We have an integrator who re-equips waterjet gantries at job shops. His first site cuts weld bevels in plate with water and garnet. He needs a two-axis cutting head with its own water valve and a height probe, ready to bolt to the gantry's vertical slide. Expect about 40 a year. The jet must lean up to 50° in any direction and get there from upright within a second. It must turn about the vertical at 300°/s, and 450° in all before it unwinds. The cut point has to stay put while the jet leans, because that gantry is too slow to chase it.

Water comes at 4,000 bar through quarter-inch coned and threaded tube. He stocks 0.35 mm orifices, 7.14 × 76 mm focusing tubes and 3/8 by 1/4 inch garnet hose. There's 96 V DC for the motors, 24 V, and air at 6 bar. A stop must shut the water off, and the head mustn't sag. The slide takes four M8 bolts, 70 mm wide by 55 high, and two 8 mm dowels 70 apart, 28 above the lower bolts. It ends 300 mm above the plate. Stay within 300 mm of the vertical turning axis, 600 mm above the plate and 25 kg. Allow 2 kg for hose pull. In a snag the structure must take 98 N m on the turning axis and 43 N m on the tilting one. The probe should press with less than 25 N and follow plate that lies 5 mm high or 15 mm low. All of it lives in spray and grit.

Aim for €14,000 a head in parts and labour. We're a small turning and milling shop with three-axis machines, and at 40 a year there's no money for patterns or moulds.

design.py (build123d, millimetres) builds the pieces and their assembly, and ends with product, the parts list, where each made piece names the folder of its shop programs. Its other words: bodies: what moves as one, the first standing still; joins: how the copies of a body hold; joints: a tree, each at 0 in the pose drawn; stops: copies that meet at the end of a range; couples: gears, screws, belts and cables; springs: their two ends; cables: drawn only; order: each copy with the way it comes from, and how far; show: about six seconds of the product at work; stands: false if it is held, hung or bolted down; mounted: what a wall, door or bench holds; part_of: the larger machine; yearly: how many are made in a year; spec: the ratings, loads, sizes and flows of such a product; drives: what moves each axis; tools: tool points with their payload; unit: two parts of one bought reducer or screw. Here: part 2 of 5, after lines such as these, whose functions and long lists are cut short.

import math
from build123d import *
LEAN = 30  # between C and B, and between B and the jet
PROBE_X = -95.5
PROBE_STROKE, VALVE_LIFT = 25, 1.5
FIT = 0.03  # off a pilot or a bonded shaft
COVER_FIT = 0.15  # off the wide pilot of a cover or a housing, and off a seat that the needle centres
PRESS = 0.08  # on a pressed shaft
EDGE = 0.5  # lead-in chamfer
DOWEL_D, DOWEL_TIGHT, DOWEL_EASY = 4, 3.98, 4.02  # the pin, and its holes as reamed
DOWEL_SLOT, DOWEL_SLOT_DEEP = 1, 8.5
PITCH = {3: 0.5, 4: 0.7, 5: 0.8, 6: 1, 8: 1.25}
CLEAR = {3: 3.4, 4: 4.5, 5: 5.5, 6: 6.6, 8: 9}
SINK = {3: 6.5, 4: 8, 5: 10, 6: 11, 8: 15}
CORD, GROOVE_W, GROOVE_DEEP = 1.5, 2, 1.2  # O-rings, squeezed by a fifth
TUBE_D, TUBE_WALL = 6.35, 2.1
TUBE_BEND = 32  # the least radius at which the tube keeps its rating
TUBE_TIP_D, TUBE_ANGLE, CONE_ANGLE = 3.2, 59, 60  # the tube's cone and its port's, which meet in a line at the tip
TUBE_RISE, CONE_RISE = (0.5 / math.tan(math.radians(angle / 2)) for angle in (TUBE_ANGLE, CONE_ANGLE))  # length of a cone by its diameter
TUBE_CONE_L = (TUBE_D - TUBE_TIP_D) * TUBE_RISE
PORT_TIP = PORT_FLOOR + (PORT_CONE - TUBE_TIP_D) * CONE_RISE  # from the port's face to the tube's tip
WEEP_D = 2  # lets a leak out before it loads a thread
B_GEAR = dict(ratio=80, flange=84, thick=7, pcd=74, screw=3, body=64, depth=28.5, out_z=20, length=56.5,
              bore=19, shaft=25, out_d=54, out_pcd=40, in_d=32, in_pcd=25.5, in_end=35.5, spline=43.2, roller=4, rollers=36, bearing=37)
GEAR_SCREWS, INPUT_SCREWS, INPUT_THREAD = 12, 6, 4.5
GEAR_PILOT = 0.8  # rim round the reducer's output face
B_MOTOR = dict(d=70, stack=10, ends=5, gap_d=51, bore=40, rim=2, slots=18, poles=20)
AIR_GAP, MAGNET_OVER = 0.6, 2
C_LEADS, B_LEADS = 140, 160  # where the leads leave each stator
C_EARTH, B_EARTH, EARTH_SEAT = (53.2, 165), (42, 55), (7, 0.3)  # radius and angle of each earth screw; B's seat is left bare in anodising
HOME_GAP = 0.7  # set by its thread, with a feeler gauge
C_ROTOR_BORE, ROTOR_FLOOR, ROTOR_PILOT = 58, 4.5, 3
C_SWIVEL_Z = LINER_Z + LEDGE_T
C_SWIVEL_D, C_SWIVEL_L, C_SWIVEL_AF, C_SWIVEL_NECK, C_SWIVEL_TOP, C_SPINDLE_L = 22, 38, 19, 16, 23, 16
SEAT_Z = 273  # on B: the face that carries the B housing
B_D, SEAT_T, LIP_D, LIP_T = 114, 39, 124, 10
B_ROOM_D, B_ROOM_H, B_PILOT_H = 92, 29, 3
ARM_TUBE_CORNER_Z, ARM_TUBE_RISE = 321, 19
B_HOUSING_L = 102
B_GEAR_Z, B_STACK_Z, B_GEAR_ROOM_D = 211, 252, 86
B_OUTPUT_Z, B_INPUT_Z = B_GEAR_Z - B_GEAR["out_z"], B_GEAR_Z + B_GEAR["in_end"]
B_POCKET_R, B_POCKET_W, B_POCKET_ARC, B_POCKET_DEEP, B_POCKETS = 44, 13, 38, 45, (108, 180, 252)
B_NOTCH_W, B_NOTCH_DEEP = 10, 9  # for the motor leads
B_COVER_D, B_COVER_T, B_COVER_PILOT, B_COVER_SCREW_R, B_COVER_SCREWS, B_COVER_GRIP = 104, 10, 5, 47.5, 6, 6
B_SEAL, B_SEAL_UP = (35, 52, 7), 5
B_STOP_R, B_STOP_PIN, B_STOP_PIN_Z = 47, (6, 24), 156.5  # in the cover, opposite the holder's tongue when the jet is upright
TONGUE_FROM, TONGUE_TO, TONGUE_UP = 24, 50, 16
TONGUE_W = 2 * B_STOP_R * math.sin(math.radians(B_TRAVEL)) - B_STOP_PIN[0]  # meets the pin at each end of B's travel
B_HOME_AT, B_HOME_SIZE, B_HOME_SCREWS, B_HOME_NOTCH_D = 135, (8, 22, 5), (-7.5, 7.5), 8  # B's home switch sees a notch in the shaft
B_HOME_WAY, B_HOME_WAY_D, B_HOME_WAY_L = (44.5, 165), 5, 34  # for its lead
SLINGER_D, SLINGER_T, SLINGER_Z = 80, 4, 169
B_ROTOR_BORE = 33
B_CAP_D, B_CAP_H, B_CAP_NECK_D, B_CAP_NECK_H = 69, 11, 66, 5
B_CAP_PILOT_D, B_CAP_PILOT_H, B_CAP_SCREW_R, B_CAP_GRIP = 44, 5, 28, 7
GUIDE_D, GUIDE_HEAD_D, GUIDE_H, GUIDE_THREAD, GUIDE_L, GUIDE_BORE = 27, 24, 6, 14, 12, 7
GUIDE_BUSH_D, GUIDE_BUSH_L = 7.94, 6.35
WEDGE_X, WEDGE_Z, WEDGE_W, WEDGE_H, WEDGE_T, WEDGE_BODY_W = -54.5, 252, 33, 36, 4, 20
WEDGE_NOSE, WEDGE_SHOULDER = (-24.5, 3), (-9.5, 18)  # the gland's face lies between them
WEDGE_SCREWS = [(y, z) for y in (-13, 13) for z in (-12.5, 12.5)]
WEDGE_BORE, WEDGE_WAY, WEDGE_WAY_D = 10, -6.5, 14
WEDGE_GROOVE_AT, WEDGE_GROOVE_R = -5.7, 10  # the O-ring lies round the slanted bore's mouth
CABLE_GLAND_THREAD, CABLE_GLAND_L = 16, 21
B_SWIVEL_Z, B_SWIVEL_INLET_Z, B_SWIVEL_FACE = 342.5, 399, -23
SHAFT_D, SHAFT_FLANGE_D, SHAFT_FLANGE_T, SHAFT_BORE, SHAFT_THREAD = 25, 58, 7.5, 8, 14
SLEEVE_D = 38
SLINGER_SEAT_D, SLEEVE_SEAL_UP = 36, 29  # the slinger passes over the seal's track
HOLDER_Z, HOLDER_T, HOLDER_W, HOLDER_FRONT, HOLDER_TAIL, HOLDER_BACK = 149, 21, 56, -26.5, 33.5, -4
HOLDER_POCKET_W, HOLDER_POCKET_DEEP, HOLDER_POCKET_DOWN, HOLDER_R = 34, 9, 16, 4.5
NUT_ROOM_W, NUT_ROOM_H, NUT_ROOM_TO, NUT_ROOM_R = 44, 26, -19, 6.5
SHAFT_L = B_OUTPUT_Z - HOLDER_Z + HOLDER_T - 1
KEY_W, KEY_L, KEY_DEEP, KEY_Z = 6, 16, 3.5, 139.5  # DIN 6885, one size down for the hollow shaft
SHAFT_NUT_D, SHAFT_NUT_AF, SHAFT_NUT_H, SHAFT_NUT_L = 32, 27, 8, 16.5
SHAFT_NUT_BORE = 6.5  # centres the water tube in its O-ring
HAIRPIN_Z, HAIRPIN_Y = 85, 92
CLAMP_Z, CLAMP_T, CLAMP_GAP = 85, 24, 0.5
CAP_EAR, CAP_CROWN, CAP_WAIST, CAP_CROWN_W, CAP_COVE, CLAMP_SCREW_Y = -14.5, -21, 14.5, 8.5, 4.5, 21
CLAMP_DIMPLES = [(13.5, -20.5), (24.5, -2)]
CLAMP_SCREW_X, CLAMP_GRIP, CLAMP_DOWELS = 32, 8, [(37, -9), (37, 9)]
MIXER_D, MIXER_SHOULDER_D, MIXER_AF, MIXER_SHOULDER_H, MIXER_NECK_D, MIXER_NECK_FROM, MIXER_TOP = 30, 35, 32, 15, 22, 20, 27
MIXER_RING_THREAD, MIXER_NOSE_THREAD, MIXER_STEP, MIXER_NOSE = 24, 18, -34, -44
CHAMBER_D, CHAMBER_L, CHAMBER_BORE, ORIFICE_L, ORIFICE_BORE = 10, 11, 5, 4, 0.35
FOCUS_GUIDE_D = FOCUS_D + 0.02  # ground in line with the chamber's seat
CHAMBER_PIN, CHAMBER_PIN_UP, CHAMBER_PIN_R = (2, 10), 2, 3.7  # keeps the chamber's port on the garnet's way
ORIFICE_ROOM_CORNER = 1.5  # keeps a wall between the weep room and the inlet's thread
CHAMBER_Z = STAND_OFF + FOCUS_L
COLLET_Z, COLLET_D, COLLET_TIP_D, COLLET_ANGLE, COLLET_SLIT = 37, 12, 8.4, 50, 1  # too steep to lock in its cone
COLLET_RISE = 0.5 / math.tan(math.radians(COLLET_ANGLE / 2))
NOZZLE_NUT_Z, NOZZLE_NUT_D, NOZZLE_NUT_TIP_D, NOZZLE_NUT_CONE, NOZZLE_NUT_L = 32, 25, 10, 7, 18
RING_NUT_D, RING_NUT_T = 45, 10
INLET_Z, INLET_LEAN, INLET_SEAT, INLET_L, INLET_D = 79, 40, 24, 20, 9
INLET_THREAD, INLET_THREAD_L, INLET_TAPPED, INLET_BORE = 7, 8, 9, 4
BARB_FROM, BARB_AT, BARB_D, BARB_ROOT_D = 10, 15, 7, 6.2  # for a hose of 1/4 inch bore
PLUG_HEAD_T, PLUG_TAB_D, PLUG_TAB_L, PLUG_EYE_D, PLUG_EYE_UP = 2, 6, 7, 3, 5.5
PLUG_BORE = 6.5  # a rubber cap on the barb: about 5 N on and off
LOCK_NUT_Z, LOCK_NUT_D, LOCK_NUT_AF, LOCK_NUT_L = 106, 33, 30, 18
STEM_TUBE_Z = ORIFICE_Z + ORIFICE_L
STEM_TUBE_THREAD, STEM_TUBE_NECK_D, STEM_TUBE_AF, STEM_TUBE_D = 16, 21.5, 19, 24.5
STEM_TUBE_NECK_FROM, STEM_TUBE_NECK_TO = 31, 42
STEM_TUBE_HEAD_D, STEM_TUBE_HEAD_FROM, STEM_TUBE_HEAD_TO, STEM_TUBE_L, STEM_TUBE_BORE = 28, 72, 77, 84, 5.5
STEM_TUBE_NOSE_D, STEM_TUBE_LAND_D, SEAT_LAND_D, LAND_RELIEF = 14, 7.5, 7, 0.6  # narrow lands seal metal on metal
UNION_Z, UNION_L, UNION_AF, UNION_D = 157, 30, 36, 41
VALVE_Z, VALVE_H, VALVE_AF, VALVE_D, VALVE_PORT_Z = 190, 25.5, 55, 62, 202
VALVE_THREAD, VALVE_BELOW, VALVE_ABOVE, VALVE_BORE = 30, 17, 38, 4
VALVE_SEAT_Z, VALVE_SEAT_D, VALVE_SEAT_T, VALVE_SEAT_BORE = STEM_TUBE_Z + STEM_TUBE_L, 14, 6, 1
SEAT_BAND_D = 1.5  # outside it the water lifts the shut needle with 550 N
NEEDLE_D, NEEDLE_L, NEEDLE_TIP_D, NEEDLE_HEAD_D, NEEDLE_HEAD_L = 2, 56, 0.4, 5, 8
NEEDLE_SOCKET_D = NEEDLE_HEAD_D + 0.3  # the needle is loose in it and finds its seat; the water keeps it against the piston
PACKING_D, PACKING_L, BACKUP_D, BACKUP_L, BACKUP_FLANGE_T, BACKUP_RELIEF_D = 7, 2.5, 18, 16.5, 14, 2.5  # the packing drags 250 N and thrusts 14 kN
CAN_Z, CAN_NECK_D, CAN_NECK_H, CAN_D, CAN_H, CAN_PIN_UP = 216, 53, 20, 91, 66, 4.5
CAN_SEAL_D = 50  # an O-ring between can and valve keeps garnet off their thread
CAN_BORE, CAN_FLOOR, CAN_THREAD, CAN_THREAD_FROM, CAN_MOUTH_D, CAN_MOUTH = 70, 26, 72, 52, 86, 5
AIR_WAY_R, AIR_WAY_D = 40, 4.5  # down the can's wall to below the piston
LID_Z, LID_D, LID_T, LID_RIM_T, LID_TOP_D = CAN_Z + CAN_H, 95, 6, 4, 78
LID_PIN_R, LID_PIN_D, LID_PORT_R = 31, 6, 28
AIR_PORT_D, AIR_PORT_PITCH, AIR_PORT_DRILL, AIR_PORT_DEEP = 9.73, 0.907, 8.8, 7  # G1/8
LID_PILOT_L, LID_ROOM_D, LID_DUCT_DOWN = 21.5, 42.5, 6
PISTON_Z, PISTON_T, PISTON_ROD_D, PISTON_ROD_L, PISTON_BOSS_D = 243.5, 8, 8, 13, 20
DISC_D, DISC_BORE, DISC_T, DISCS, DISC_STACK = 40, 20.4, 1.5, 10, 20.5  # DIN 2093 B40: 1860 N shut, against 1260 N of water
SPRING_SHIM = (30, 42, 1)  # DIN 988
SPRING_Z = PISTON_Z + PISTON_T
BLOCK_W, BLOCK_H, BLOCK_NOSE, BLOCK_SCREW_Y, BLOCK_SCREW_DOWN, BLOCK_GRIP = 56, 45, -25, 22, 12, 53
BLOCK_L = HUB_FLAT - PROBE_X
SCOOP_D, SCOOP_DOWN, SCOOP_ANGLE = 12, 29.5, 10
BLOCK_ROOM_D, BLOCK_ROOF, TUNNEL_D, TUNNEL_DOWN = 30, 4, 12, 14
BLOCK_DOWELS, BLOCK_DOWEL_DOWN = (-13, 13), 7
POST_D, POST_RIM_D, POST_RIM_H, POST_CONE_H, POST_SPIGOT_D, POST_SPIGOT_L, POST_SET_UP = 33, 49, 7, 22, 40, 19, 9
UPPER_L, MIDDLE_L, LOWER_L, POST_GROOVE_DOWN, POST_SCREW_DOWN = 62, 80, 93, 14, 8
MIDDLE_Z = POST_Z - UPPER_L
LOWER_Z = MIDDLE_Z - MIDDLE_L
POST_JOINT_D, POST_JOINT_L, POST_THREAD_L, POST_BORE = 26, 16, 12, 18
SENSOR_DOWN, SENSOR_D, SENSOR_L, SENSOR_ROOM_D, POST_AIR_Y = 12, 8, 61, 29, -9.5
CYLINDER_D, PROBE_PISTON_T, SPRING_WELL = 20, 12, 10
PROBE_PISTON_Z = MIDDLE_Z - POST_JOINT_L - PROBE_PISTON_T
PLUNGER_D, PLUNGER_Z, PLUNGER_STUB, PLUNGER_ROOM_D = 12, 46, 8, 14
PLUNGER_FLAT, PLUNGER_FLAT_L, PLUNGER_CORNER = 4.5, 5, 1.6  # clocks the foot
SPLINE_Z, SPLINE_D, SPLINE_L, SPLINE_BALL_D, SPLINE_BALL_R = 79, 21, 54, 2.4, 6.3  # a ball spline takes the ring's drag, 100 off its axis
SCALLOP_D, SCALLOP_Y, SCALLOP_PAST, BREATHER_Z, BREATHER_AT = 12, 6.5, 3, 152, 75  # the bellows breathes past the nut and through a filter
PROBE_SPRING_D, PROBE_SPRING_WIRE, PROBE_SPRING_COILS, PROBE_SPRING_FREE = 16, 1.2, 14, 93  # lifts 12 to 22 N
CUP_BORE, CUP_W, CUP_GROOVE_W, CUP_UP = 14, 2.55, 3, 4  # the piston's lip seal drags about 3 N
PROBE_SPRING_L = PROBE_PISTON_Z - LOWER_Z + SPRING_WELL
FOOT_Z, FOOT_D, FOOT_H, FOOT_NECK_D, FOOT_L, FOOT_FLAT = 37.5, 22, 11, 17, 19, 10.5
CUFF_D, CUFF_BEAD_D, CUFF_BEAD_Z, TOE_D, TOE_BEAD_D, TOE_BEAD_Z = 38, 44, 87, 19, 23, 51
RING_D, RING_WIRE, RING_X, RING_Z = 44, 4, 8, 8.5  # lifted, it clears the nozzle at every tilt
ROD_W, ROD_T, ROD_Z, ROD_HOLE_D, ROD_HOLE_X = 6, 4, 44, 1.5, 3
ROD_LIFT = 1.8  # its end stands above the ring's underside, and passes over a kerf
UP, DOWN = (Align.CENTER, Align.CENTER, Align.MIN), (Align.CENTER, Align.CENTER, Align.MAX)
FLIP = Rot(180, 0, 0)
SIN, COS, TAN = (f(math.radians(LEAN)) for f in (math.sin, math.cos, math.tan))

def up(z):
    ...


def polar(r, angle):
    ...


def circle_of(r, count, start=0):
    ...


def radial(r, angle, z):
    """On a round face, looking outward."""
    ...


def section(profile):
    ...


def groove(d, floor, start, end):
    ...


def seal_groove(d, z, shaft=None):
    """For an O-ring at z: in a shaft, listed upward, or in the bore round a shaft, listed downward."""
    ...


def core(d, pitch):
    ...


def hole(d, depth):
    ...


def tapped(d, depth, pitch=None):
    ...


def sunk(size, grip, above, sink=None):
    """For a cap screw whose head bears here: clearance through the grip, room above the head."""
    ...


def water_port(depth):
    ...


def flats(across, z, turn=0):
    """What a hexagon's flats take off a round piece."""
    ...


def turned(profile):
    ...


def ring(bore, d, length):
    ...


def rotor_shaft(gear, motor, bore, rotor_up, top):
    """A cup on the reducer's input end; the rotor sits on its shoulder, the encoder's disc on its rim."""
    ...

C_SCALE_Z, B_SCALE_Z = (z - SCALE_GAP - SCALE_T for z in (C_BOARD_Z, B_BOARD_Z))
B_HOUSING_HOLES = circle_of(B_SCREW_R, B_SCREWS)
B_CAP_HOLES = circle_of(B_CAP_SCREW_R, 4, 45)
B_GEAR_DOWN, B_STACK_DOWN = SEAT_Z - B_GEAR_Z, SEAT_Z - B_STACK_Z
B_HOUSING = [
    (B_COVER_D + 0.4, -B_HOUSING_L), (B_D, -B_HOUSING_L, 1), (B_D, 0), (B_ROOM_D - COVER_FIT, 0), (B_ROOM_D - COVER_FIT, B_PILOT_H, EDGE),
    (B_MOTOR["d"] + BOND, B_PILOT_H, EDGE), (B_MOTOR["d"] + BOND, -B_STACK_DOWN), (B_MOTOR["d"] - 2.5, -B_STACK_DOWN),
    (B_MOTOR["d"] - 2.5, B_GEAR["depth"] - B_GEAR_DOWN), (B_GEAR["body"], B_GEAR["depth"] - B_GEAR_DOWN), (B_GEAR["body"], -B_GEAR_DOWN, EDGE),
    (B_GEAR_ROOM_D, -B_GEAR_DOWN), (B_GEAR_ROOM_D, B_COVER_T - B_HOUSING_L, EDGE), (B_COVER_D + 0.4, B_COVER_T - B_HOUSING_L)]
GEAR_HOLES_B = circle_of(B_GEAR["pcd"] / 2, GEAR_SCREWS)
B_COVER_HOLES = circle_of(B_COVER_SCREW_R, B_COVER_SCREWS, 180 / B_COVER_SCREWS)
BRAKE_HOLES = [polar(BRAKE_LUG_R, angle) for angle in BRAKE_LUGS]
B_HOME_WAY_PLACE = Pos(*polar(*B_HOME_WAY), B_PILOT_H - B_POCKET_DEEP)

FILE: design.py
WEDGE_SEAT = Pos(WEDGE_X, 0, WEDGE_Z - SEAT_Z) * Rot(0, -90, 0)


def make_b_housing():
    with BuildPart() as housing:
        revolve(section(B_HOUSING), Axis.Z)
        with BuildSketch(Plane.XY.offset(B_PILOT_H)):  # pockets; the middle one is the cable way
            for angle in B_POCKETS:
                SlotArc(Edge.make_circle(B_POCKET_R, start_angle=angle - B_POCKET_ARC / 2, end_angle=angle + B_POCKET_ARC / 2), B_POCKET_W)
        extrude(amount=-B_POCKET_DEEP, mode=Mode.SUBTRACT)
        with Locations(Rot(0, 0, B_LEADS) * up(B_PILOT_H)):
            Box(B_POCKET_R, B_NOTCH_W, B_NOTCH_DEEP, align=(Align.MIN, Align.CENTER, Align.MAX), mode=Mode.SUBTRACT)
        with Locations(B_HOUSING_HOLES):
            tapped(4, 12)
        with Locations([(x, y, B_PILOT_H) for x, y in BRAKE_HOLES + [polar(*B_EARTH)]]):
            tapped(3, 10)
        with Locations((*polar(*B_EARTH), B_PILOT_H)):
            hole(*EARTH_SEAT)
        with Locations(B_HOME_WAY_PLACE):
            hole(B_HOME_WAY_D, B_HOME_WAY_L)
            with Locations(up(-B_HOME_WAY_L)):  # the drill's point
                Cone(0, B_HOME_WAY_D / 2, 0.3 * B_HOME_WAY_D, align=DOWN, mode=Mode.SUBTRACT)
        with Locations([Pos(x, y, -B_GEAR_DOWN) * FLIP for x, y in GEAR_HOLES_B]):
            tapped(3, 7)
        with Locations([Pos(x, y, B_COVER_T - B_HOUSING_L) * FLIP for x, y in B_COVER_HOLES]):
            tapped(3, 8)
        with Locations(WEDGE_SEAT):
            Box(WEDGE_H + 1, B_D, B_D, align=UP, mode=Mode.SUBTRACT)
            with Locations([(z, y) for y, z in WEDGE_SCREWS]):
                hole(3, 9)
            with Locations((WEDGE_WAY, 0)):
                hole(WEDGE_WAY_D, 8)
    return housing.part


B_SEAL_TOP = B_SEAL_UP + B_SEAL[2]
B_COVER_TOP = B_COVER_T + B_COVER_PILOT
B_HOME_SEAT = Rot(0, 0, B_HOME_AT) * Pos((SHAFT_FLANGE_D + B_HOME_SIZE[0]) / 2 + HOME_GAP, 0, B_COVER_TOP)
B_HOME_HOLES = [B_HOME_SEAT * Pos(0.5, y) for y in B_HOME_SCREWS]
B_COVER = [
    (B_SEAL[0] + 1, 3), (SLINGER_D + 4, 3), (SLINGER_D + 4, 0), (B_COVER_D, 0, EDGE), (B_COVER_D, B_COVER_T, EDGE),
    (B_GEAR_ROOM_D - COVER_FIT, B_COVER_T), *seal_groove(B_GEAR_ROOM_D - COVER_FIT, B_COVER_T + 2.5), (B_GEAR_ROOM_D - COVER_FIT, B_COVER_TOP, EDGE),
    (SHAFT_FLANGE_D + 4, B_COVER_TOP), (SHAFT_FLANGE_D + 4, B_SEAL_TOP), (B_SEAL[1], B_SEAL_TOP, EDGE), (B_SEAL[1], B_SEAL_UP),
    (B_SEAL[0] + 1, B_SEAL_UP)]


def make_b_seal_cover():
    with BuildPart() as cover:
        revolve(section(B_COVER), Axis.Z)
        with Locations([Pos(x, y, B_COVER_T - B_COVER_GRIP) * FLIP for x, y in B_COVER_HOLES]):
            sunk(3, B_COVER_GRIP, B_COVER_T - B_COVER_GRIP)
        with Locations((-B_STOP_R, 0, B_COVER_T)):
            hole(B_STOP_PIN[0] - 0.02, B_COVER_T)
        with Locations(B_HOME_HOLES):
            tapped(3, 8)
    return cover.part


B_ROTOR_SHAFT = rotor_shaft(B_GEAR, B_MOTOR, B_ROTOR_BORE, B_STACK_Z - MAGNET_OVER - B_INPUT_Z, B_SCALE_Z - B_INPUT_Z)
B_INPUT_HOLES = circle_of(B_GEAR["in_pcd"] / 2, INPUT_SCREWS)


def make_b_rotor_shaft():
    with BuildPart() as shaft:
        revolve(section(B_ROTOR_SHAFT), Axis.Z)
        with Locations([(x, y, ROTOR_FLOOR) for x, y in B_INPUT_HOLES]):
            hole(CLEAR[3], ROTOR_FLOOR)
    return shaft.part


B_CAP = [
    (GUIDE_THREAD, -B_CAP_PILOT_H), (B_CAP_PILOT_D - FIT, -B_CAP_PILOT_H, EDGE), *seal_groove(B_CAP_PILOT_D - FIT, -2.5),
    (B_CAP_PILOT_D - FIT, 0), (B_CAP_NECK_D, 0), (B_CAP_NECK_D, B_CAP_NECK_H - 1.5), (B_CAP_D, B_CAP_NECK_H),
    (B_CAP_D, B_CAP_H, EDGE), (GUIDE_THREAD, B_CAP_H)]


def make_b_cap():
    with BuildPart() as cap:
        revolve(section(B_CAP), Axis.Z)
        with Locations([(x, y, B_CAP_GRIP) for x, y in B_CAP_HOLES]):
            sunk(3, B_CAP_GRIP, B_CAP_H - B_CAP_GRIP)
    return cap.part


TUBE_GUIDE = [
    (GUIDE_BUSH_D, -GUIDE_L, 0.3), (GUIDE_THREAD, -GUIDE_L, 1), (GUIDE_THREAD, -2), (GUIDE_THREAD - 1.6, -2), (GUIDE_THREAD - 1.6, 0),
    (GUIDE_D, 0), (GUIDE_D, 2, 0.3), (GUIDE_HEAD_D - 4, 2), (GUIDE_HEAD_D - 4, 3.5), (GUIDE_HEAD_D, 3.5), (GUIDE_HEAD_D, GUIDE_H, 0.3),
    (GUIDE_BORE, GUIDE_H, EDGE), *seal_groove(GUIDE_BORE, 2, TUBE_D), (GUIDE_BORE, GUIDE_BUSH_L - GUIDE_L), (GUIDE_BUSH_D, GUIDE_BUSH_L - GUIDE_L)]


def make_tube_guide():
    with BuildPart() as guide:
        revolve(section(TUBE_GUIDE), Axis.Z)
        extrude(flats(GUIDE_HEAD_D - 2, 2), amount=GUIDE_H, mode=Mode.SUBTRACT)
    return guide.part


GLAND_SEAT = Pos((WEDGE_NOSE[0] + WEDGE_SHOULDER[0]) / 2, 0, (WEDGE_NOSE[1] + WEDGE_SHOULDER[1]) / 2) * Rot(0, -45, 0)


def make_gland_wedge():
    with BuildPart() as wedge:
        with BuildSketch(Plane.YZ):
            RectangleRounded(WEDGE_W, WEDGE_H, 2.5)
        extrude(amount=-WEDGE_T)
        with BuildSketch(Plane.XZ):
            Polygon(WEDGE_NOSE, (-WEDGE_T, sum(WEDGE_NOSE) + WEDGE_T), (-WEDGE_T, WEDGE_SHOULDER[1]), WEDGE_SHOULDER, align=None)
        extrude(amount=WEDGE_BODY_W / 2, both=True)
        with Locations(GLAND_SEAT):
            tapped(CABLE_GLAND_THREAD, 8, 1.5)
            hole(WEDGE_BORE, 35)
        with BuildSketch(Plane.YZ):  # O-ring
            with Locations((0, WEDGE_GROOVE_AT)):
                Circle(WEDGE_GROOVE_R + GROOVE_W / 2)
                Circle(WEDGE_GROOVE_R - GROOVE_W / 2, mode=Mode.SUBTRACT)
        extrude(amount=-GROOVE_DEEP, mode=Mode.SUBTRACT)
        with Locations([Pos(0, y, z) * Rot(0, 90, 0) for y, z in WEDGE_SCREWS]):
            hole(CLEAR[3], WEDGE_T)
    return wedge.part


def tube_tips(points):
    """Both ends of a tube, looking out."""
    return [Plane(tip, z_dir=tip - knee).location for tip, knee in ((points[0], points[1]), (points[-1], points[-2]))]


def water_tube(points):
    """Coned at both ends, and bent at each point between."""
    with BuildPart() as tube:
        with BuildLine() as path:
            FilletPolyline(*points, radius=TUBE_BEND)
        with BuildSketch(Plane(points[0], z_dir=points[1] - points[0])):
            Circle(TUBE_D / 2)
            Circle(TUBE_D / 2 - TUBE_WALL, mode=Mode.SUBTRACT)
        sweep(path=path.wire())
        with Locations([tip * Rot(0, 0, 45) for tip in tube_tips(points)]):
            add(turned([(TUBE_TIP_D, 0), (TUBE_D + 1, 0), (TUBE_D + 1, -TUBE_CONE_L - TUBE_RISE)]), mode=Mode.SUBTRACT)
    return tube.part


C_PORT_Z = C_SWIVEL_Z - C_SWIVEL_L
ARM_TUBE_RUN = (B_SWIVEL_INLET_Z - ARM_TUBE_CORNER_Z * COS) / math.sin(math.radians(LEAN + ARM_TUBE_RISE))
ARM_TUBE = [
    Vector(0, 0, C_PORT_Z + PORT_TIP - ARM_TUBE_CORNER_Z), Vector(), Vector(ARM_TUBE_RUN, 0).rotate(Axis.Y, -ARM_TUBE_RISE),
    Vector(B_SWIVEL_FACE + PORT_TIP, 0, B_SWIVEL_INLET_Z).rotate(Axis.Y, LEAN) - Vector(0, 0, ARM_TUBE_CORNER_Z)]


def make_arm_tube():
    return water_tube(ARM_TUBE)


# ================================================================ the tool group
HAIRPIN_END = Vector(-VALVE_PORT_Z * SIN, 0, VALVE_PORT_Z * COS - HAIRPIN_Z)
VALVE_TUBE = [
    Vector(0, 0, B_SWIVEL_Z + PORT_TIP - HAIRPIN_Z), Vector(), Vector(0, HAIRPIN_Y), HAIRPIN_END + Vector(0, HAIRPIN_Y),
    HAIRPIN_END + Vector(0, VALVE_AF / 2 - PORT_TIP)]


def make_valve_tube():
    return water_tube(VALVE_TUBE)


SHAFT_THREAD_TO = SHAFT_NUT_L + 2 - SHAFT_L
B_SHAFT = [
    (SHAFT_THREAD, -SHAFT_L), (SHAFT_D - FIT, -SHAFT_L, 1), (SHAFT_D - FIT, -SHAFT_FLANGE_T), (SHAFT_FLANGE_D, -SHAFT_FLANGE_T, EDGE),
    (SHAFT_FLANGE_D, GEAR_PILOT), (B_GEAR["out_d"] + FIT, GEAR_PILOT), (B_GEAR["out_d"] + FIT, 0), (B_GEAR["shaft"] + 3, 0),
    (B_GEAR["shaft"] + 3, -2), (SHAFT_BORE, -2, EDGE), (SHAFT_BORE, SHAFT_THREAD_TO + 4), (core(SHAFT_THREAD, 1.5), SHAFT_THREAD_TO + 4),
    (core(SHAFT_THREAD, 1.5), SHAFT_THREAD_TO), (SHAFT_THREAD, SHAFT_THREAD_TO)]
B_OUTPUT_HOLES = circle_of(B_GEAR["out_pcd"] / 2, GEAR_SCREWS)
B_SHAFT_GRIP = 4.2
B_HOME_NOTCH = polar(SHAFT_FLANGE_D / 2 + 1, B_HOME_AT)


def make_b_output_shaft():
    with BuildPart() as shaft:
        revolve(section(B_SHAFT), Axis.Z)
        with Locations([Pos(x, y, -B_SHAFT_GRIP) * FLIP for x, y in B_OUTPUT_HOLES]):
            sunk(3, B_SHAFT_GRIP, SHAFT_FLANGE_T - B_SHAFT_GRIP)
        with Locations((*B_HOME_NOTCH, GEAR_PILOT)):
            hole(B_HOME_NOTCH_D, GEAR_PILOT + SHAFT_FLANGE_T)
        with BuildSketch(Plane.YZ.offset(SHAFT_D / 2)):
            with Locations((0, KEY_Z - B_OUTPUT_Z)):
                SlotOverall(KEY_L, KEY_W, rotation=90)
        extrude(amount=-KEY_DEEP, mode=Mode.SUBTRACT)
    return shaft.part


SLEEVE_L, SLEEVE_STEP = B_OUTPUT_Z - SHAFT_FLANGE_T - HOLDER_Z, SLINGER_Z - HOLDER_Z
SHAFT_SLEEVE = [
    (SHAFT_D, 0, EDGE), (SLEEVE_D, 0, EDGE), (SLEEVE_D, SLEEVE_STEP), (SLINGER_SEAT_D, SLEEVE_STEP), (SLINGER_SEAT_D, SLEEVE_STEP + SLINGER_T - EDGE),
    (B_SEAL[0], SLEEVE_STEP + SLINGER_T + EDGE), (B_SEAL[0], SLEEVE_L, 0.3), (SHAFT_D, SLEEVE_L, 1), *seal_groove(SHAFT_D, SLEEVE_SEAL_UP, SHAFT_D - FIT)]
SLINGER = [(SLINGER_SEAT_D - PRESS, 0, EDGE), (SLINGER_D, 0, 1), (SLINGER_D, SLINGER_T, EDGE), (SLINGER_SEAT_D - PRESS, SLINGER_T)]
SHAFT_NUT = [
    (SHAFT_NUT_BORE, -SHAFT_NUT_H, EDGE), (SHAFT_NUT_D - 1, -SHAFT_NUT_H, 1.5), (SHAFT_NUT_D - 1, -2), (SHAFT_NUT_D, -2), (SHAFT_NUT_D, 0),
    (SHAFT_THREAD - 2.2, 0), (SHAFT_THREAD - 2.2, 2.5), (SHAFT_THREAD, 2.5), (SHAFT_THREAD, SHAFT_NUT_L, 1), (SHAFT_NUT_BORE, SHAFT_NUT_L, EDGE),
    *seal_groove(SHAFT_NUT_BORE, 4 - SHAFT_NUT_H, TUBE_D)]


def make_shaft_sleeve():
    return turned(SHAFT_SLEEVE)


def make_slinger():
    return turned(SLINGER)


def make_shaft_nut():
    with BuildPart() as nut:
        revolve(section(SHAFT_NUT), Axis.Z)
        extrude(flats(SHAFT_NUT_AF, -2), amount=-SHAFT_NUT_H, mode=Mode.SUBTRACT)
    return nut.part


FOOT_FACE = up(-HOLDER_Z) * Rot(0, -LEAN, 0) * up(CLAMP_Z)  # where the head clamp meets the holder
CLAMP_HOLES = [(CLAMP_SCREW_X, side * CLAMP_SCREW_Y) for side in (-1, 1)]
KEYWAY_TO = SHAFT_D / 2 + KEY_W - KEY_DEEP + 0.3


def leg_end(x):
    return x, (CLAMP_Z + x * SIN) / COS - HOLDER_Z


def make_holder():
    with BuildPart() as holder:
        with BuildSketch(Plane.XZ):
            Polygon((HOLDER_FRONT, 0), leg_end(HOLDER_FRONT), leg_end(HOLDER_BACK), (HOLDER_BACK, -HOLDER_T),
                    (HOLDER_TAIL, -HOLDER_T), (HOLDER_TAIL, 0), align=None)
        extrude(amount=HOLDER_W / 2, both=True)
        with Locations((TONGUE_FROM, 0, -HOLDER_T)):  # tongue for the stop pin
            Box(TONGUE_TO - TONGUE_FROM, TONGUE_W, HOLDER_T + TONGUE_UP, align=(Align.MIN, Align.CENTER, Align.MIN))
        with BuildSketch(Plane.YZ.offset(HOLDER_BACK)):  # room for the shaft nut
            with Locations((0, -HOLDER_T)):
                RectangleRounded(NUT_ROOM_W, NUT_ROOM_H, NUT_ROOM_R, align=(Align.CENTER, Align.MAX))
        extrude(amount=NUT_ROOM_TO - HOLDER_BACK, mode=Mode.SUBTRACT)
        with BuildSketch(Plane.YZ.offset(HOLDER_FRONT)):
            with Locations((0, -HOLDER_POCKET_DOWN)):
                RectangleRounded(HOLDER_POCKET_W, HOLDER_Z, HOLDER_R, align=(Align.CENTER, Align.MAX))
        extrude(amount=HOLDER_POCKET_DEEP, mode=Mode.SUBTRACT)
        hole(SHAFT_D, HOLDER_T)
        Box(KEYWAY_TO, KEY_W, HOLDER_T, align=(Align.MIN, Align.CENTER, Align.MAX), mode=Mode.SUBTRACT)
        with Locations([FOOT_FACE * Pos(x, y) * FLIP for x, y in CLAMP_HOLES]):
            tapped(5, 9.5)
        with Locations(FOOT_FACE * Pos(*CLAMP_DOWELS[0]) * FLIP):
            hole(DOWEL_EASY, 8)
        with BuildSketch(Plane(FOOT_FACE)):  # the second dowel only clocks the clamp
            with Locations(CLAMP_DOWELS[1]):
                SlotCenterToCenter(DOWEL_SLOT, DOWEL_EASY, rotation=90)
        extrude(amount=DOWEL_SLOT_DEEP, mode=Mode.SUBTRACT)
    return holder.part


def clamp_back(z):
    """The clamp's back lies flush with the holder's leg."""
    return (HOLDER_BACK + (CLAMP_Z + z) * SIN) / COS, z


CAP_SCREW_PLACES = [Pos(CAP_EAR, side * CLAMP_SCREW_Y, -CLAMP_T / 2) * Rot(0, -90, 0) for side in (-1, 1)]
DIMPLE_PLACES = [Pos(x, HOLDER_W / 2, z) * Rot(-90, 0, 0) for x, z in CLAMP_DIMPLES]


def make_head_clamp():
    with BuildPart() as clamp:
        with BuildSketch(Plane.XZ):
            Polygon((CLAMP_GAP, 0), (CLAMP_GAP, -CLAMP_T), clamp_back(-CLAMP_T), clamp_back(0), align=None)
        extrude(amount=HOLDER_W / 2, both=True)
        hole(MIXER_D, CLAMP_T)
        with Locations([Pos(x, y, -CLAMP_GRIP) * FLIP for x, y in CLAMP_HOLES]):
            sunk(5, CLAMP_GRIP, CLAMP_T)
        with Locations(CLAMP_DOWELS):
            hole(DOWEL_TIGHT, CLAMP_T)
        with Locations([place * up(CAP_EAR - CLAMP_GAP) for place in CAP_SCREW_PLACES]):
            tapped(5, 12)
        with Locations(DIMPLE_PLACES):
            hole(2.5, 1.5)
    return clamp.part


def make_clamp_cap():
    side = [(-CLAMP_GAP, HOLDER_W / 2), (CAP_EAR, HOLDER_W / 2), (CAP_EAR, CAP_WAIST), (CAP_CROWN, CAP_CROWN_W)]
    with BuildPart() as cap:
        with BuildSketch() as plan:
            Polygon(*side, *[(x, -y) for x, y in side[::-1]], align=None)
            fillet([v for v in plan.vertices() if abs(abs(v.Y) - CAP_WAIST) < 0.1], CAP_COVE)
            Circle(MIXER_D / 2, mode=Mode.SUBTRACT)
        extrude(amount=-CLAMP_T)
        with Locations(CAP_SCREW_PLACES):
            hole(CLEAR[5], -CAP_EAR)
    return cap.part


CHAMBER_UP, MIXER_THREAD_FROM = CHAMBER_Z - CLAMP_Z, STEM_TUBE_Z + 3 - CLAMP_Z
ORIFICE_ROOM = STEM_TUBE_Z - 1 - CLAMP_Z  # the orifice stands proud of this floor


def mixing_body_section(stock=0):
    """The stock is what the lathe leaves in the guide and the seat, for grinding."""
    seat, guide = CHAMBER_D - 2 * stock, FOCUS_GUIDE_D - 2 * stock
    return [
        (COLLET_D, MIXER_NOSE), (MIXER_NOSE_THREAD, MIXER_NOSE, 0.8), *groove(MIXER_NOSE_THREAD, MIXER_NOSE_THREAD - 1.6, MIXER_STEP - 2, MIXER_STEP)[:3],
        (MIXER_RING_THREAD, MIXER_STEP, 1), *groove(MIXER_RING_THREAD, MIXER_RING_THREAD - 2.2, -CLAMP_T - 1.5, 1 - CLAMP_T)[:3],
        (MIXER_D, 1 - CLAMP_T, EDGE), (MIXER_D, 0), (MIXER_SHOULDER_D, 0), (MIXER_SHOULDER_D, MIXER_SHOULDER_H, EDGE), (MIXER_D, MIXER_SHOULDER_H),
        (MIXER_D, MIXER_NECK_FROM, EDGE), (MIXER_NECK_D, MIXER_NECK_FROM), (MIXER_NECK_D, MIXER_TOP, EDGE), (STEM_TUBE_THREAD, MIXER_TOP),
        (STEM_TUBE_THREAD, MIXER_THREAD_FROM), (core(STEM_TUBE_THREAD, 1.5), MIXER_THREAD_FROM), (core(STEM_TUBE_THREAD, 1.5), ORIFICE_ROOM, ORIFICE_ROOM_CORNER),
        (seat, ORIFICE_ROOM, EDGE + stock), (seat, CHAMBER_UP + stock), (guide, CHAMBER_UP + stock), (guide, MIXER_NOSE + (COLLET_D - guide) * COLLET_RISE)]


INLET = up(INLET_Z - CLAMP_Z) * Rot(-INLET_LEAN, 0, 0) * up(INLET_SEAT)
MIXER_WEEP = radial(MIXER_AF / 2, -90, ORIFICE_ROOM + 1.5)
MIXER_PIN = radial(MIXER_D / 2, -90, CHAMBER_UP + CHAMBER_PIN_UP)


def make_mixing_body():
    with BuildPart() as body:
        revolve(section(mixing_body_section()), Axis.Z)
        extrude(flats(MIXER_AF, 0), amount=MIXER_SHOULDER_H, mode=Mode.SUBTRACT)
        with Locations(INLET):
            Cylinder(INLET_D / 2 + 0.25, INLET_L, align=UP, mode=Mode.SUBTRACT)
            tapped(INLET_THREAD, INLET_TAPPED, 0.75)
            hole(INLET_BORE, INLET_SEAT - 3)
        with Locations(MIXER_WEEP):
            hole(WEEP_D, MIXER_AF / 2 - 6)
        with Locations(MIXER_PIN):
            hole(CHAMBER_PIN[0], MIXER_D / 2 - CHAMBER_PIN_R)
    return body.part


RING_NUT = [(MIXER_RING_THREAD, -RING_NUT_T), (RING_NUT_D, -RING_NUT_T, 1), (RING_NUT_D, 0, 1), (MIXER_RING_THREAD, 0)]
RING_NUT_PINS = [radial(RING_NUT_D / 2, 90 * k, -RING_NUT_T / 2) for k in range(4)]
NUT_THREAD_FROM = CLAMP_Z + MIXER_NOSE - NOZZLE_NUT_Z - 0.5
NOZZLE_NUT = [
    (7.4, 0), (NOZZLE_NUT_TIP_D, 0), (NOZZLE_NUT_D, NOZZLE_NUT_CONE), (NOZZLE_NUT_D, NOZZLE_NUT_L, EDGE), (MIXER_NOSE_THREAD, NOZZLE_NUT_L),
    (MIXER_NOSE_THREAD, NUT_THREAD_FROM), (core(MIXER_NOSE_THREAD, 1), NUT_THREAD_FROM), (core(MIXER_NOSE_THREAD, 1), COLLET_Z - NOZZLE_NUT_Z, 1),
    (7.4, COLLET_Z - NOZZLE_NUT_Z)]
NOZZLE_NUT_PINS = [radial(NOZZLE_NUT_D / 2, 90 * k, NOZZLE_NUT_L - 3) for k in range(4)]
ABRASIVE_INLET = [
    (INLET_BORE, -INLET_THREAD_L), (INLET_THREAD, -INLET_THREAD_L, EDGE), *groove(INLET_THREAD, INLET_THREAD - 1.1, -1.1, 0)[:3], (INLET_D, 0),
    (INLET_D, BARB_FROM, 0.3), *groove(BARB_D, BARB_ROOT_D, BARB_FROM, BARB_AT)[1:], (BARB_D, BARB_AT + 1.5), (BARB_ROOT_D - 0.6, INLET_L),
    (INLET_BORE, INLET_L, 0.3)]
INLET_PLUG = [
    (0, 0), (PLUG_BORE, 0), (PLUG_BORE, BARB_FROM - INLET_L, 0.4), (INLET_D, BARB_FROM - INLET_L), (INLET_D, PLUG_HEAD_T, EDGE),
    (PLUG_TAB_D, PLUG_HEAD_T), (PLUG_TAB_D, PLUG_HEAD_T + PLUG_TAB_L, EDGE), (0, PLUG_HEAD_T + PLUG_TAB_L)]
LOCK_NUT_SKIRT = CLAMP_Z + MIXER_TOP - LOCK_NUT_Z
LOCK_NUT = [
    (MIXER_NECK_D + 0.4, 0), (LOCK_NUT_D, 0, 2), (LOCK_NUT_D, LOCK_NUT_L, 2), (STEM_TUBE_THREAD, LOCK_NUT_L),
    (STEM_TUBE_THREAD, LOCK_NUT_SKIRT), (MIXER_NECK_D + 0.4, LOCK_NUT_SKIRT)]


def make_ring_nut():
    with BuildPart() as nut:
        revolve(section(RING_NUT), Axis.Z)
        with Locations(RING_NUT_PINS):
            hole(4, 5)
    return nut.part


def make_nozzle_nut():
    with BuildPart() as nut:
        revolve(section(NOZZLE_NUT), Axis.Z)
        with Locations(NOZZLE_NUT_PINS):
            hole(2.5, 1.8)
    return nut.part


def make_abrasive_inlet():
    return turned(ABRASIVE_INLET)


def make_inlet_plug():
    with BuildPart() as plug:
        revolve(section(INLET_PLUG), Axis.Z)
        with Locations(radial(PLUG_TAB_D / 2, 0, PLUG_EYE_UP)):
            hole(PLUG_EYE_D, PLUG_TAB_D)
    return plug.part


def make_lock_nut():
    with BuildPart() as nut:
        revolve(section(LOCK_NUT), Axis.Z)
        extrude(flats(LOCK_NUT_AF, 0), amount=LOCK_NUT_L, mode=Mode.SUBTRACT)
    return nut.part


NOZZLE_TUBE = [
    (STEM_TUBE_BORE, 0), (STEM_TUBE_LAND_D, 0), (STEM_TUBE_NOSE_D, LAND_RELIEF), (STEM_TUBE_NOSE_D, 4), (STEM_TUBE_THREAD, 5),
    *groove(STEM_TUBE_THREAD, STEM_TUBE_THREAD - 2.2, STEM_TUBE_NECK_FROM - 2.5, STEM_TUBE_NECK_FROM)[:3],
    (STEM_TUBE_NECK_D, STEM_TUBE_NECK_FROM, EDGE), (STEM_TUBE_NECK_D, STEM_TUBE_NECK_TO), (STEM_TUBE_D, STEM_TUBE_NECK_TO, EDGE),
    (STEM_TUBE_D, STEM_TUBE_HEAD_FROM), (STEM_TUBE_HEAD_D, STEM_TUBE_HEAD_FROM), (STEM_TUBE_HEAD_D, STEM_TUBE_HEAD_TO, EDGE),
    (VALVE_SEAT_D - 0.1, STEM_TUBE_HEAD_TO), (VALVE_SEAT_D - 0.1, STEM_TUBE_L - LAND_RELIEF), (STEM_TUBE_LAND_D, STEM_TUBE_L),
    (STEM_TUBE_BORE, STEM_TUBE_L)]
UNION_FLOOR = STEM_TUBE_Z + STEM_TUBE_HEAD_FROM - UNION_Z
UNION_WEEP = radial(UNION_AF / 2, 0, UNION_FLOOR + 3)
UNION_NUT = [
    (STEM_TUBE_D + 0.5, 0, EDGE), (UNION_D, 0, 1.5), (UNION_D, UNION_L, 1.5), (VALVE_THREAD, UNION_L), (VALVE_THREAD, UNION_FLOOR + 5),
    (core(VALVE_THREAD, 1.5), UNION_FLOOR + 5), (core(VALVE_THREAD, 1.5), UNION_FLOOR), (STEM_TUBE_D + 0.5, UNION_FLOOR)]
SEAT_TOP = VALVE_SEAT_Z + VALVE_SEAT_T - VALVE_Z
PACKING_UP = VALVE_ABOVE - BACKUP_L - PACKING_L

VALVE_BODY = [
    (VALVE_SEAT_D, -VALVE_BELOW, EDGE), (VALVE_THREAD, -VALVE_BELOW, 1), *groove(VALVE_THREAD, VALVE_THREAD - 2.2, -2.5, 0)[:3],
    (VALVE_D, 0, 2), (VALVE_D, VALVE_H, 2), *groove(VALVE_THREAD, VALVE_THREAD - 2.2, VALVE_H, VALVE_H + 2.5)[1:], (VALVE_THREAD, VALVE_ABOVE, 1),
    (BACKUP_D, VALVE_ABOVE), (BACKUP_D, VALVE_ABOVE - BACKUP_FLANGE_T), (PACKING_D, VALVE_ABOVE - BACKUP_FLANGE_T, EDGE), (PACKING_D, PACKING_UP),
    (VALVE_BORE, PACKING_UP), (VALVE_BORE, SEAT_TOP), (VALVE_SEAT_D, SEAT_TOP)]
VALVE_PORT = radial(VALVE_AF / 2, 90, VALVE_PORT_Z - VALVE_Z)
PORT_WEEP = radial(VALVE_AF / 2, 30, VALVE_PORT_Z - VALVE_Z) * Pos(0, 10)  # from the next flat to the floor of the port
VALVE_SEAT = [
    (VALVE_SEAT_BORE, 0), (VALVE_SEAT_D - COVER_FIT, 0, EDGE), (VALVE_SEAT_D - COVER_FIT, VALVE_SEAT_T - LAND_RELIEF),
    (SEAT_LAND_D, VALVE_SEAT_T), (VALVE_SEAT_BORE, VALVE_SEAT_T, (SEAT_BAND_D - VALVE_SEAT_BORE) / 2)]
BACKUP_RING = [
    (NEEDLE_D + FIT, 0), (PACKING_D - FIT, 0, 0.3), (PACKING_D - FIT, BACKUP_L - BACKUP_FLANGE_T), (BACKUP_D - 0.2, BACKUP_L - BACKUP_FLANGE_T),
    (BACKUP_D - 0.2, BACKUP_L, 0.3), (BACKUP_RELIEF_D, BACKUP_L), (BACKUP_RELIEF_D, BACKUP_L / 2), (NEEDLE_D + FIT, BACKUP_L / 2)]


def make_nozzle_tube():
    with BuildPart() as tube:
        revolve(section(NOZZLE_TUBE), Axis.Z)
        extrude(flats(STEM_TUBE_AF, STEM_TUBE_NECK_FROM), amount=STEM_TUBE_NECK_TO - STEM_TUBE_NECK_FROM, mode=Mode.SUBTRACT)
    return tube.part


def make_union_nut():
    with BuildPart() as nut:
        revolve(section(UNION_NUT), Axis.Z)
        extrude(flats(UNION_AF, 0, 30), amount=UNION_L, mode=Mode.SUBTRACT)
        with Locations(UNION_WEEP):
            hole(WEEP_D, UNION_AF / 4)
    return nut.part


def make_valve_body():
    with BuildPart() as body:
        revolve(section(VALVE_BODY), Axis.Z)
        extrude(flats(VALVE_AF, 0), amount=VALVE_H, mode=Mode.SUBTRACT)
        with Locations(VALVE_PORT):
            water_port(VALVE_AF / 2 - 1)
        with Locations(PORT_WEEP):
            hole(WEEP_D, VALVE_AF / 2 - 12)
    return body.part


def make_valve_seat():
    return turned(VALVE_SEAT)


def make_backup_ring():
    return turned(BACKUP_RING)


CAN_SOCKET, CAN_LEDGE = VALVE_Z + VALVE_ABOVE - CAN_Z, CAN_H - CAN_MOUTH
CAN_SEAL_TOP = VALVE_Z + VALVE_H + GROOVE_DEEP - CAN_Z
CAN_ROD_BORE, CAN_ROD_SEAL = PISTON_ROD_D + 0.1, CAN_FLOOR - 4
ACTUATOR_CAN = [
    (VALVE_THREAD, 0), (CAN_SEAL_D, 0), (CAN_SEAL_D, CAN_SEAL_TOP), (CAN_NECK_D, CAN_SEAL_TOP), (CAN_NECK_D, CAN_NECK_H),
    (CAN_D, CAN_NECK_H, 1.5), (CAN_D, CAN_H), (CAN_MOUTH_D, CAN_H, EDGE),
    (CAN_MOUTH_D, CAN_LEDGE), (CAN_THREAD, CAN_LEDGE), (CAN_THREAD, CAN_THREAD_FROM), (core(CAN_THREAD, 1.5), CAN_THREAD_FROM),
    (core(CAN_THREAD, 1.5), CAN_THREAD_FROM - 2.5), (CAN_BORE, CAN_THREAD_FROM - 3), *groove(CAN_BORE, CAN_BORE + 8, CAN_FLOOR + 3, CAN_FLOOR)[:3],
    (CAN_ROD_BORE, CAN_FLOOR, EDGE), *seal_groove(CAN_ROD_BORE, CAN_ROD_SEAL, PISTON_ROD_D), (CAN_ROD_BORE, CAN_SOCKET),
    *groove(VALVE_THREAD, VALVE_THREAD + 0.6, CAN_SOCKET, CAN_SOCKET - 2.5)[1:]]
CAN_PINS = [radial(CAN_NECK_D / 2, 90 * k, CAN_PIN_UP) for k in range(4)]
CAN_WEEP = radial(CAN_NECK_D / 2, 315, CAN_SOCKET + 3)
LID_CEILING = SPRING_Z + DISC_STACK + SPRING_SHIM[2] - LID_Z
LID_PILOT_SEAL = 2.5 - LID_PILOT_L
ACTUATOR_LID = [
    (0, LID_CEILING), (LID_ROOM_D, LID_CEILING), (LID_ROOM_D, -LID_PILOT_L, EDGE), (CAN_BORE - 0.1, -LID_PILOT_L, EDGE),
    *seal_groove(CAN_BORE - 0.1, LID_PILOT_SEAL), (CAN_BORE - 0.1, -13), (CAN_THREAD, -12), *groove(CAN_THREAD, CAN_THREAD - 3, -8, -4)[:3],
    (CAN_MOUTH_D - 0.1, -4, 0.3), *seal_groove(CAN_MOUTH_D - 0.1, -2), (CAN_MOUTH_D - 0.1, 0), (LID_D, 0, 1), (LID_D, LID_RIM_T), (LID_TOP_D, LID_T), (0, LID_T)]
LID_PORTS = {(0, 0): AIR_PORT_DEEP + 2, (-LID_PORT_R, 0): LID_T + LID_DUCT_DOWN + 2}  # the spring room's vent and the air to open, with their depths
LID_DUCT = radial(CAN_THREAD / 2 - 1.5, 180, -LID_DUCT_DOWN)
PISTON_BOSS_TOP = LID_Z + LID_CEILING - VALVE_LIFT - PISTON_Z
NEEDLE_Z = VALVE_SEAT_Z + VALVE_SEAT_T - (SEAT_BAND_D - NEEDLE_TIP_D) / 2
NEEDLE_UP = NEEDLE_Z + NEEDLE_L - PISTON_Z
VALVE_PISTON = [
    (NEEDLE_SOCKET_D, -PISTON_ROD_L), (PISTON_ROD_D, -PISTON_ROD_L, EDGE), (PISTON_ROD_D, 0), (CAN_BORE - 0.1, 0, EDGE), *seal_groove(CAN_BORE - 0.1, PISTON_T / 2 + 0.5),
    (CAN_BORE - 0.1, PISTON_T, EDGE), (PISTON_BOSS_D, PISTON_T), (PISTON_BOSS_D, PISTON_BOSS_TOP, 1), (0, PISTON_BOSS_TOP), (0, NEEDLE_UP), (NEEDLE_SOCKET_D, NEEDLE_UP)]


def make_actuator_can():
    with BuildPart() as can:
        revolve(section(ACTUATOR_CAN), Axis.Z)
        with Locations((AIR_WAY_R, 0, CAN_LEDGE)):
            hole(AIR_WAY_D, CAN_LEDGE - CAN_FLOOR - 1.5)
        with Locations(CAN_PINS):
            hole(4, 6)
        with Locations(CAN_WEEP):  # shows a leaking stem seal
            hole(3, CAN_NECK_D / 2 - 3.5)
    return can.part


def make_actuator_lid():
    with BuildPart() as lid:
        revolve(section(ACTUATOR_LID), Axis.Z)
        with Locations(up(LID_T)):
            with PolarLocations(LID_PIN_R, 4, start_angle=45):
                hole(LID_PIN_D, 5)
            for port, depth in LID_PORTS.items():
                with Locations(port):
                    hole(AIR_PORT_D, AIR_PORT_DEEP)
                    hole(AIR_PORT_DRILL, depth)
            hole(4, LID_T - LID_CEILING)
        with Locations(LID_DUCT):
            hole(3, 5)
    return lid.part


def make_valve_piston():
    return turned(VALVE_PISTON)


# ================================================================ the height probe
BLOCK_FACE = Pos(BLOCK_L, 0) * Rot(0, 90, 0)
BLOCK_SCREW_PLACES = [BLOCK_FACE * Pos(BLOCK_SCREW_DOWN, side * BLOCK_SCREW_Y, -BLOCK_GRIP) * FLIP for side in (-1, 1)]
BLOCK_SET_SCREW = radial(BLOCK_W / 2, -90, POST_SET_UP - BLOCK_H)


def make_probe_block():
    with BuildPart() as block:
        with BuildSketch():
            Circle(BLOCK_W / 2)
            Rectangle(BLOCK_L, BLOCK_W, align=(Align.MIN, Align.CENTER))
            with Locations((BLOCK_NOSE, 0)):
                Rectangle(BLOCK_W, BLOCK_W, align=(Align.MAX, Align.CENTER), mode=Mode.SUBTRACT)
        extrude(amount=-BLOCK_H)
        with Locations(up(-BLOCK_H) * FLIP):
            hole(POST_SPIGOT_D, POST_SPIGOT_L + 1)
            hole(BLOCK_ROOM_D, BLOCK_H - BLOCK_ROOF)
        with BuildSketch(Plane.YZ.offset(BLOCK_L - BLOCK_GRIP)):  # open seats for the screws' heads
            with Locations([(side * (BLOCK_SCREW_Y + 5), -BLOCK_SCREW_DOWN) for side in (-1, 1)]):
                SlotCenterToCenter(10, SINK[6])
        extrude(amount=-BLOCK_W / 2, mode=Mode.SUBTRACT)
        with Locations(BLOCK_SCREW_PLACES):
            hole(CLEAR[6], BLOCK_GRIP)
        with Locations([Pos(BLOCK_L, side * BLOCK_W / 2, -SCOOP_DOWN) * Rot(0, 0, -side * SCOOP_ANGLE) for side in (-1, 1)]):
            Cylinder(SCOOP_D / 2, 2 * BLOCK_L, rotation=(0, 90, 0), mode=Mode.SUBTRACT)
        with Locations(BLOCK_FACE):
            with Locations((TUNNEL_DOWN, 0)):
                hole(TUNNEL_D, BLOCK_L - 10)
            with Locations((BLOCK_DOWEL_DOWN, BLOCK_DOWELS[0])):
                hole(DOWEL_EASY, 9)
        with BuildSketch(Plane(BLOCK_FACE)):  # the second dowel only clocks the block
            with Locations((BLOCK_DOWEL_DOWN, BLOCK_DOWELS[1])):
                SlotCenterToCenter(DOWEL_SLOT, DOWEL_EASY, rotation=90)
        extrude(amount=-DOWEL_SLOT_DEEP, mode=Mode.SUBTRACT)
        with Locations(BLOCK_SET_SCREW):
            hole(8, 13)
    return block.part


UPPER_END, JOINT_SEAL = -UPPER_L - POST_JOINT_L, 3 - UPPER_L - POST_JOINT_L
UPPER_POST = [
    (POST_BORE, UPPER_END), (POST_JOINT_D - FIT, UPPER_END, EDGE), *seal_groove(POST_JOINT_D - FIT, JOINT_SEAL), (POST_JOINT_D - FIT, -UPPER_L),
    (POST_D, -UPPER_L, 0.8), (POST_D, -POST_CONE_H), (POST_RIM_D, -POST_RIM_H), (POST_RIM_D, 0, EDGE), (POST_SPIGOT_D - FIT, 0),
    (POST_SPIGOT_D - FIT, POST_SPIGOT_L, 1), (SENSOR_ROOM_D, POST_SPIGOT_L, EDGE), (SENSOR_ROOM_D, -SENSOR_DOWN), (SENSOR_D, -SENSOR_DOWN),
    (SENSOR_D, -POST_CONE_H), (POST_BORE, -POST_CONE_H)]
CYLINDER_END = PROBE_PISTON_Z - PROBE_STROKE - MIDDLE_Z
MIDDLE_POST = [
    (POST_JOINT_D, -MIDDLE_L), (POST_D, -MIDDLE_L, 0.8), *groove(POST_D, POST_D - 1.4, -POST_GROOVE_DOWN - 0.75, 0.75 - POST_GROOVE_DOWN), (POST_D, 0, 0.8),
    (POST_JOINT_D, 0, EDGE), (POST_JOINT_D, -POST_JOINT_L - 0.5), (CYLINDER_D, -POST_JOINT_L - 0.5, EDGE), (CYLINDER_D, CYLINDER_END),
    (POST_BORE, CYLINDER_END), (POST_BORE, POST_THREAD_L + 3 - MIDDLE_L), (core(POST_JOINT_D, 1), POST_THREAD_L + 3 - MIDDLE_L),
    (core(POST_JOINT_D, 1), POST_THREAD_L + 1 - MIDDLE_L), (POST_JOINT_D, POST_THREAD_L + 1 - MIDDLE_L)]
SPLINE_SEAT = SPLINE_Z + SPLINE_L - LOWER_Z
LOWER_POST = [
    (SPLINE_D, -LOWER_L, EDGE), (POST_D, -LOWER_L, 1), *groove(POST_D, POST_D - 2, CUFF_BEAD_Z - LOWER_Z - 2, CUFF_BEAD_Z - LOWER_Z + 2), (POST_D, 0, 0.8),
    *groove(POST_JOINT_D, POST_JOINT_D - 1.6, 0, 2)[1:], (POST_JOINT_D, POST_THREAD_L, 0.8), (POST_BORE, POST_THREAD_L, EDGE),
    (POST_BORE, -SPRING_WELL), (PLUNGER_ROOM_D, -SPRING_WELL, 0.3), (PLUNGER_ROOM_D, SPLINE_SEAT), (SPLINE_D, SPLINE_SEAT)]
POST_SCREW = radial(POST_D / 2, -90, -POST_SCREW_DOWN)
POST_SCREW_HEAD = 9  # ISO 10642 M4
SPLINE_SCREW = radial(POST_D / 2, 0, SPLINE_SEAT - SPLINE_L / 2)
BREATHER_FLAT, BREATHER_SEAT_D = POST_D / 2 - 1.5, 15
BREATHER = radial(BREATHER_FLAT, BREATHER_AT, BREATHER_Z - LOWER_Z)
SCALLOPS = [(0, side * SCALLOP_Y) for side in (-1, 1)]
PLUNGER_L = PROBE_PISTON_Z - PLUNGER_Z
PLUNGER_TOP = PLUNGER_L + PROBE_PISTON_T - 1
PLUNGER = [
    (5, 0), (PLUNGER_D - FIT, 0, 0.3), (PLUNGER_D - FIT, PLUNGER_L, 0.3), *groove(PLUNGER_STUB, PLUNGER_STUB - 1.8, PLUNGER_L, PLUNGER_L + 2)[1:],
    (PLUNGER_STUB, PLUNGER_TOP, 0.8), (3, PLUNGER_TOP), (3, PLUNGER_TOP - 6), (2.5, PLUNGER_TOP - 6), (2.5, PLUNGER_TOP - 7.5), (0, PLUNGER_TOP - 7.5),
    (0, 12), (4.2, 12), (4.2, 10), (5, 10)]
PROBE_PISTON = [
    (PLUNGER_STUB, 0), (CYLINDER_D - 0.1, 0, 0.3), *groove(CYLINDER_D - 0.1, CUP_BORE, CUP_UP, CUP_UP + CUP_GROOVE_W),
    (CYLINDER_D - 0.1, PROBE_PISTON_T, 0.3), (PLUNGER_STUB, PROBE_PISTON_T)]
FOOT_FLOOR, FOOT_SINK = PLUNGER_Z - FOOT_Z, 5
PROBE_FOOT = [
    (SINK[5], 0), (FOOT_D, 0, EDGE), (FOOT_D, FOOT_H, 0.3), (FOOT_NECK_D - 1, FOOT_H), (FOOT_NECK_D - 1, FOOT_H + 5), (FOOT_NECK_D, FOOT_H + 5),
    (FOOT_NECK_D, FOOT_L, EDGE), (PLUNGER_D, FOOT_L, EDGE), (PLUNGER_D, FOOT_FLOOR + PLUNGER_FLAT_L), (CLEAR[5], FOOT_FLOOR + PLUNGER_FLAT_L),
    (CLEAR[5], FOOT_SINK), (SINK[5], FOOT_SINK)]
ROD_RUN, ROD_FALL = RING_X - (RING_D + RING_WIRE) / 2 - PROBE_X - FOOT_FLAT, ROD_Z - RING_Z - ROD_LIFT
ROD_L, ROD_SLOPE = math.hypot(ROD_RUN, ROD_FALL), math.degrees(math.atan2(ROD_FALL, ROD_RUN))
ROD_HOLE = Pos(ROD_HOLE_X, 0, ROD_T / 2)


def make_upper_post():
    with BuildPart() as post:
        revolve(section(UPPER_POST), Axis.Z)
        with Locations((0, POST_AIR_Y, -SENSOR_DOWN)):
            hole(5, 6)
            hole(core(5, PITCH[5]), POST_CONE_H - SENSOR_DOWN + 1)
        with Locations((0, POST_AIR_Y, -POST_CONE_H - 1)):  # the drill's point breaks into the bore
            Cone(0, core(5, PITCH[5]) / 2, 1.26, align=DOWN, mode=Mode.SUBTRACT)
        with Locations(up(-UPPER_L) * POST_SCREW):
            hole(4, POST_D / 2)
    return post.part


def make_middle_post():
    with BuildPart() as post:
        revolve(section(MIDDLE_POST), Axis.Z)
        with Locations(POST_SCREW):
            hole(CLEAR[4], POST_D / 2)
            Cone(0, POST_SCREW_HEAD / 2, POST_SCREW_HEAD / 2, align=DOWN, mode=Mode.SUBTRACT)
    return post.part


def make_lower_post():
    with BuildPart() as post:
        revolve(section(LOWER_POST), Axis.Z)
        with Locations([(x, y, SPLINE_SEAT + SCALLOP_PAST) for x, y in SCALLOPS]):
            hole(SCALLOP_D, LOWER_L)
        with Locations(SPLINE_SCREW):
            hole(5, POST_D / 2)
        with Locations(BREATHER):
            Cylinder(BREATHER_SEAT_D / 2, 2, align=UP, mode=Mode.SUBTRACT)
            hole(AIR_PORT_D, BREATHER_FLAT)
    return post.part


def make_probe_piston():
    return turned(PROBE_PISTON)


def make_probe_spring():
    return ring(PROBE_SPRING_D - 2 * PROBE_SPRING_WIRE, PROBE_SPRING_D, PROBE_SPRING_L)
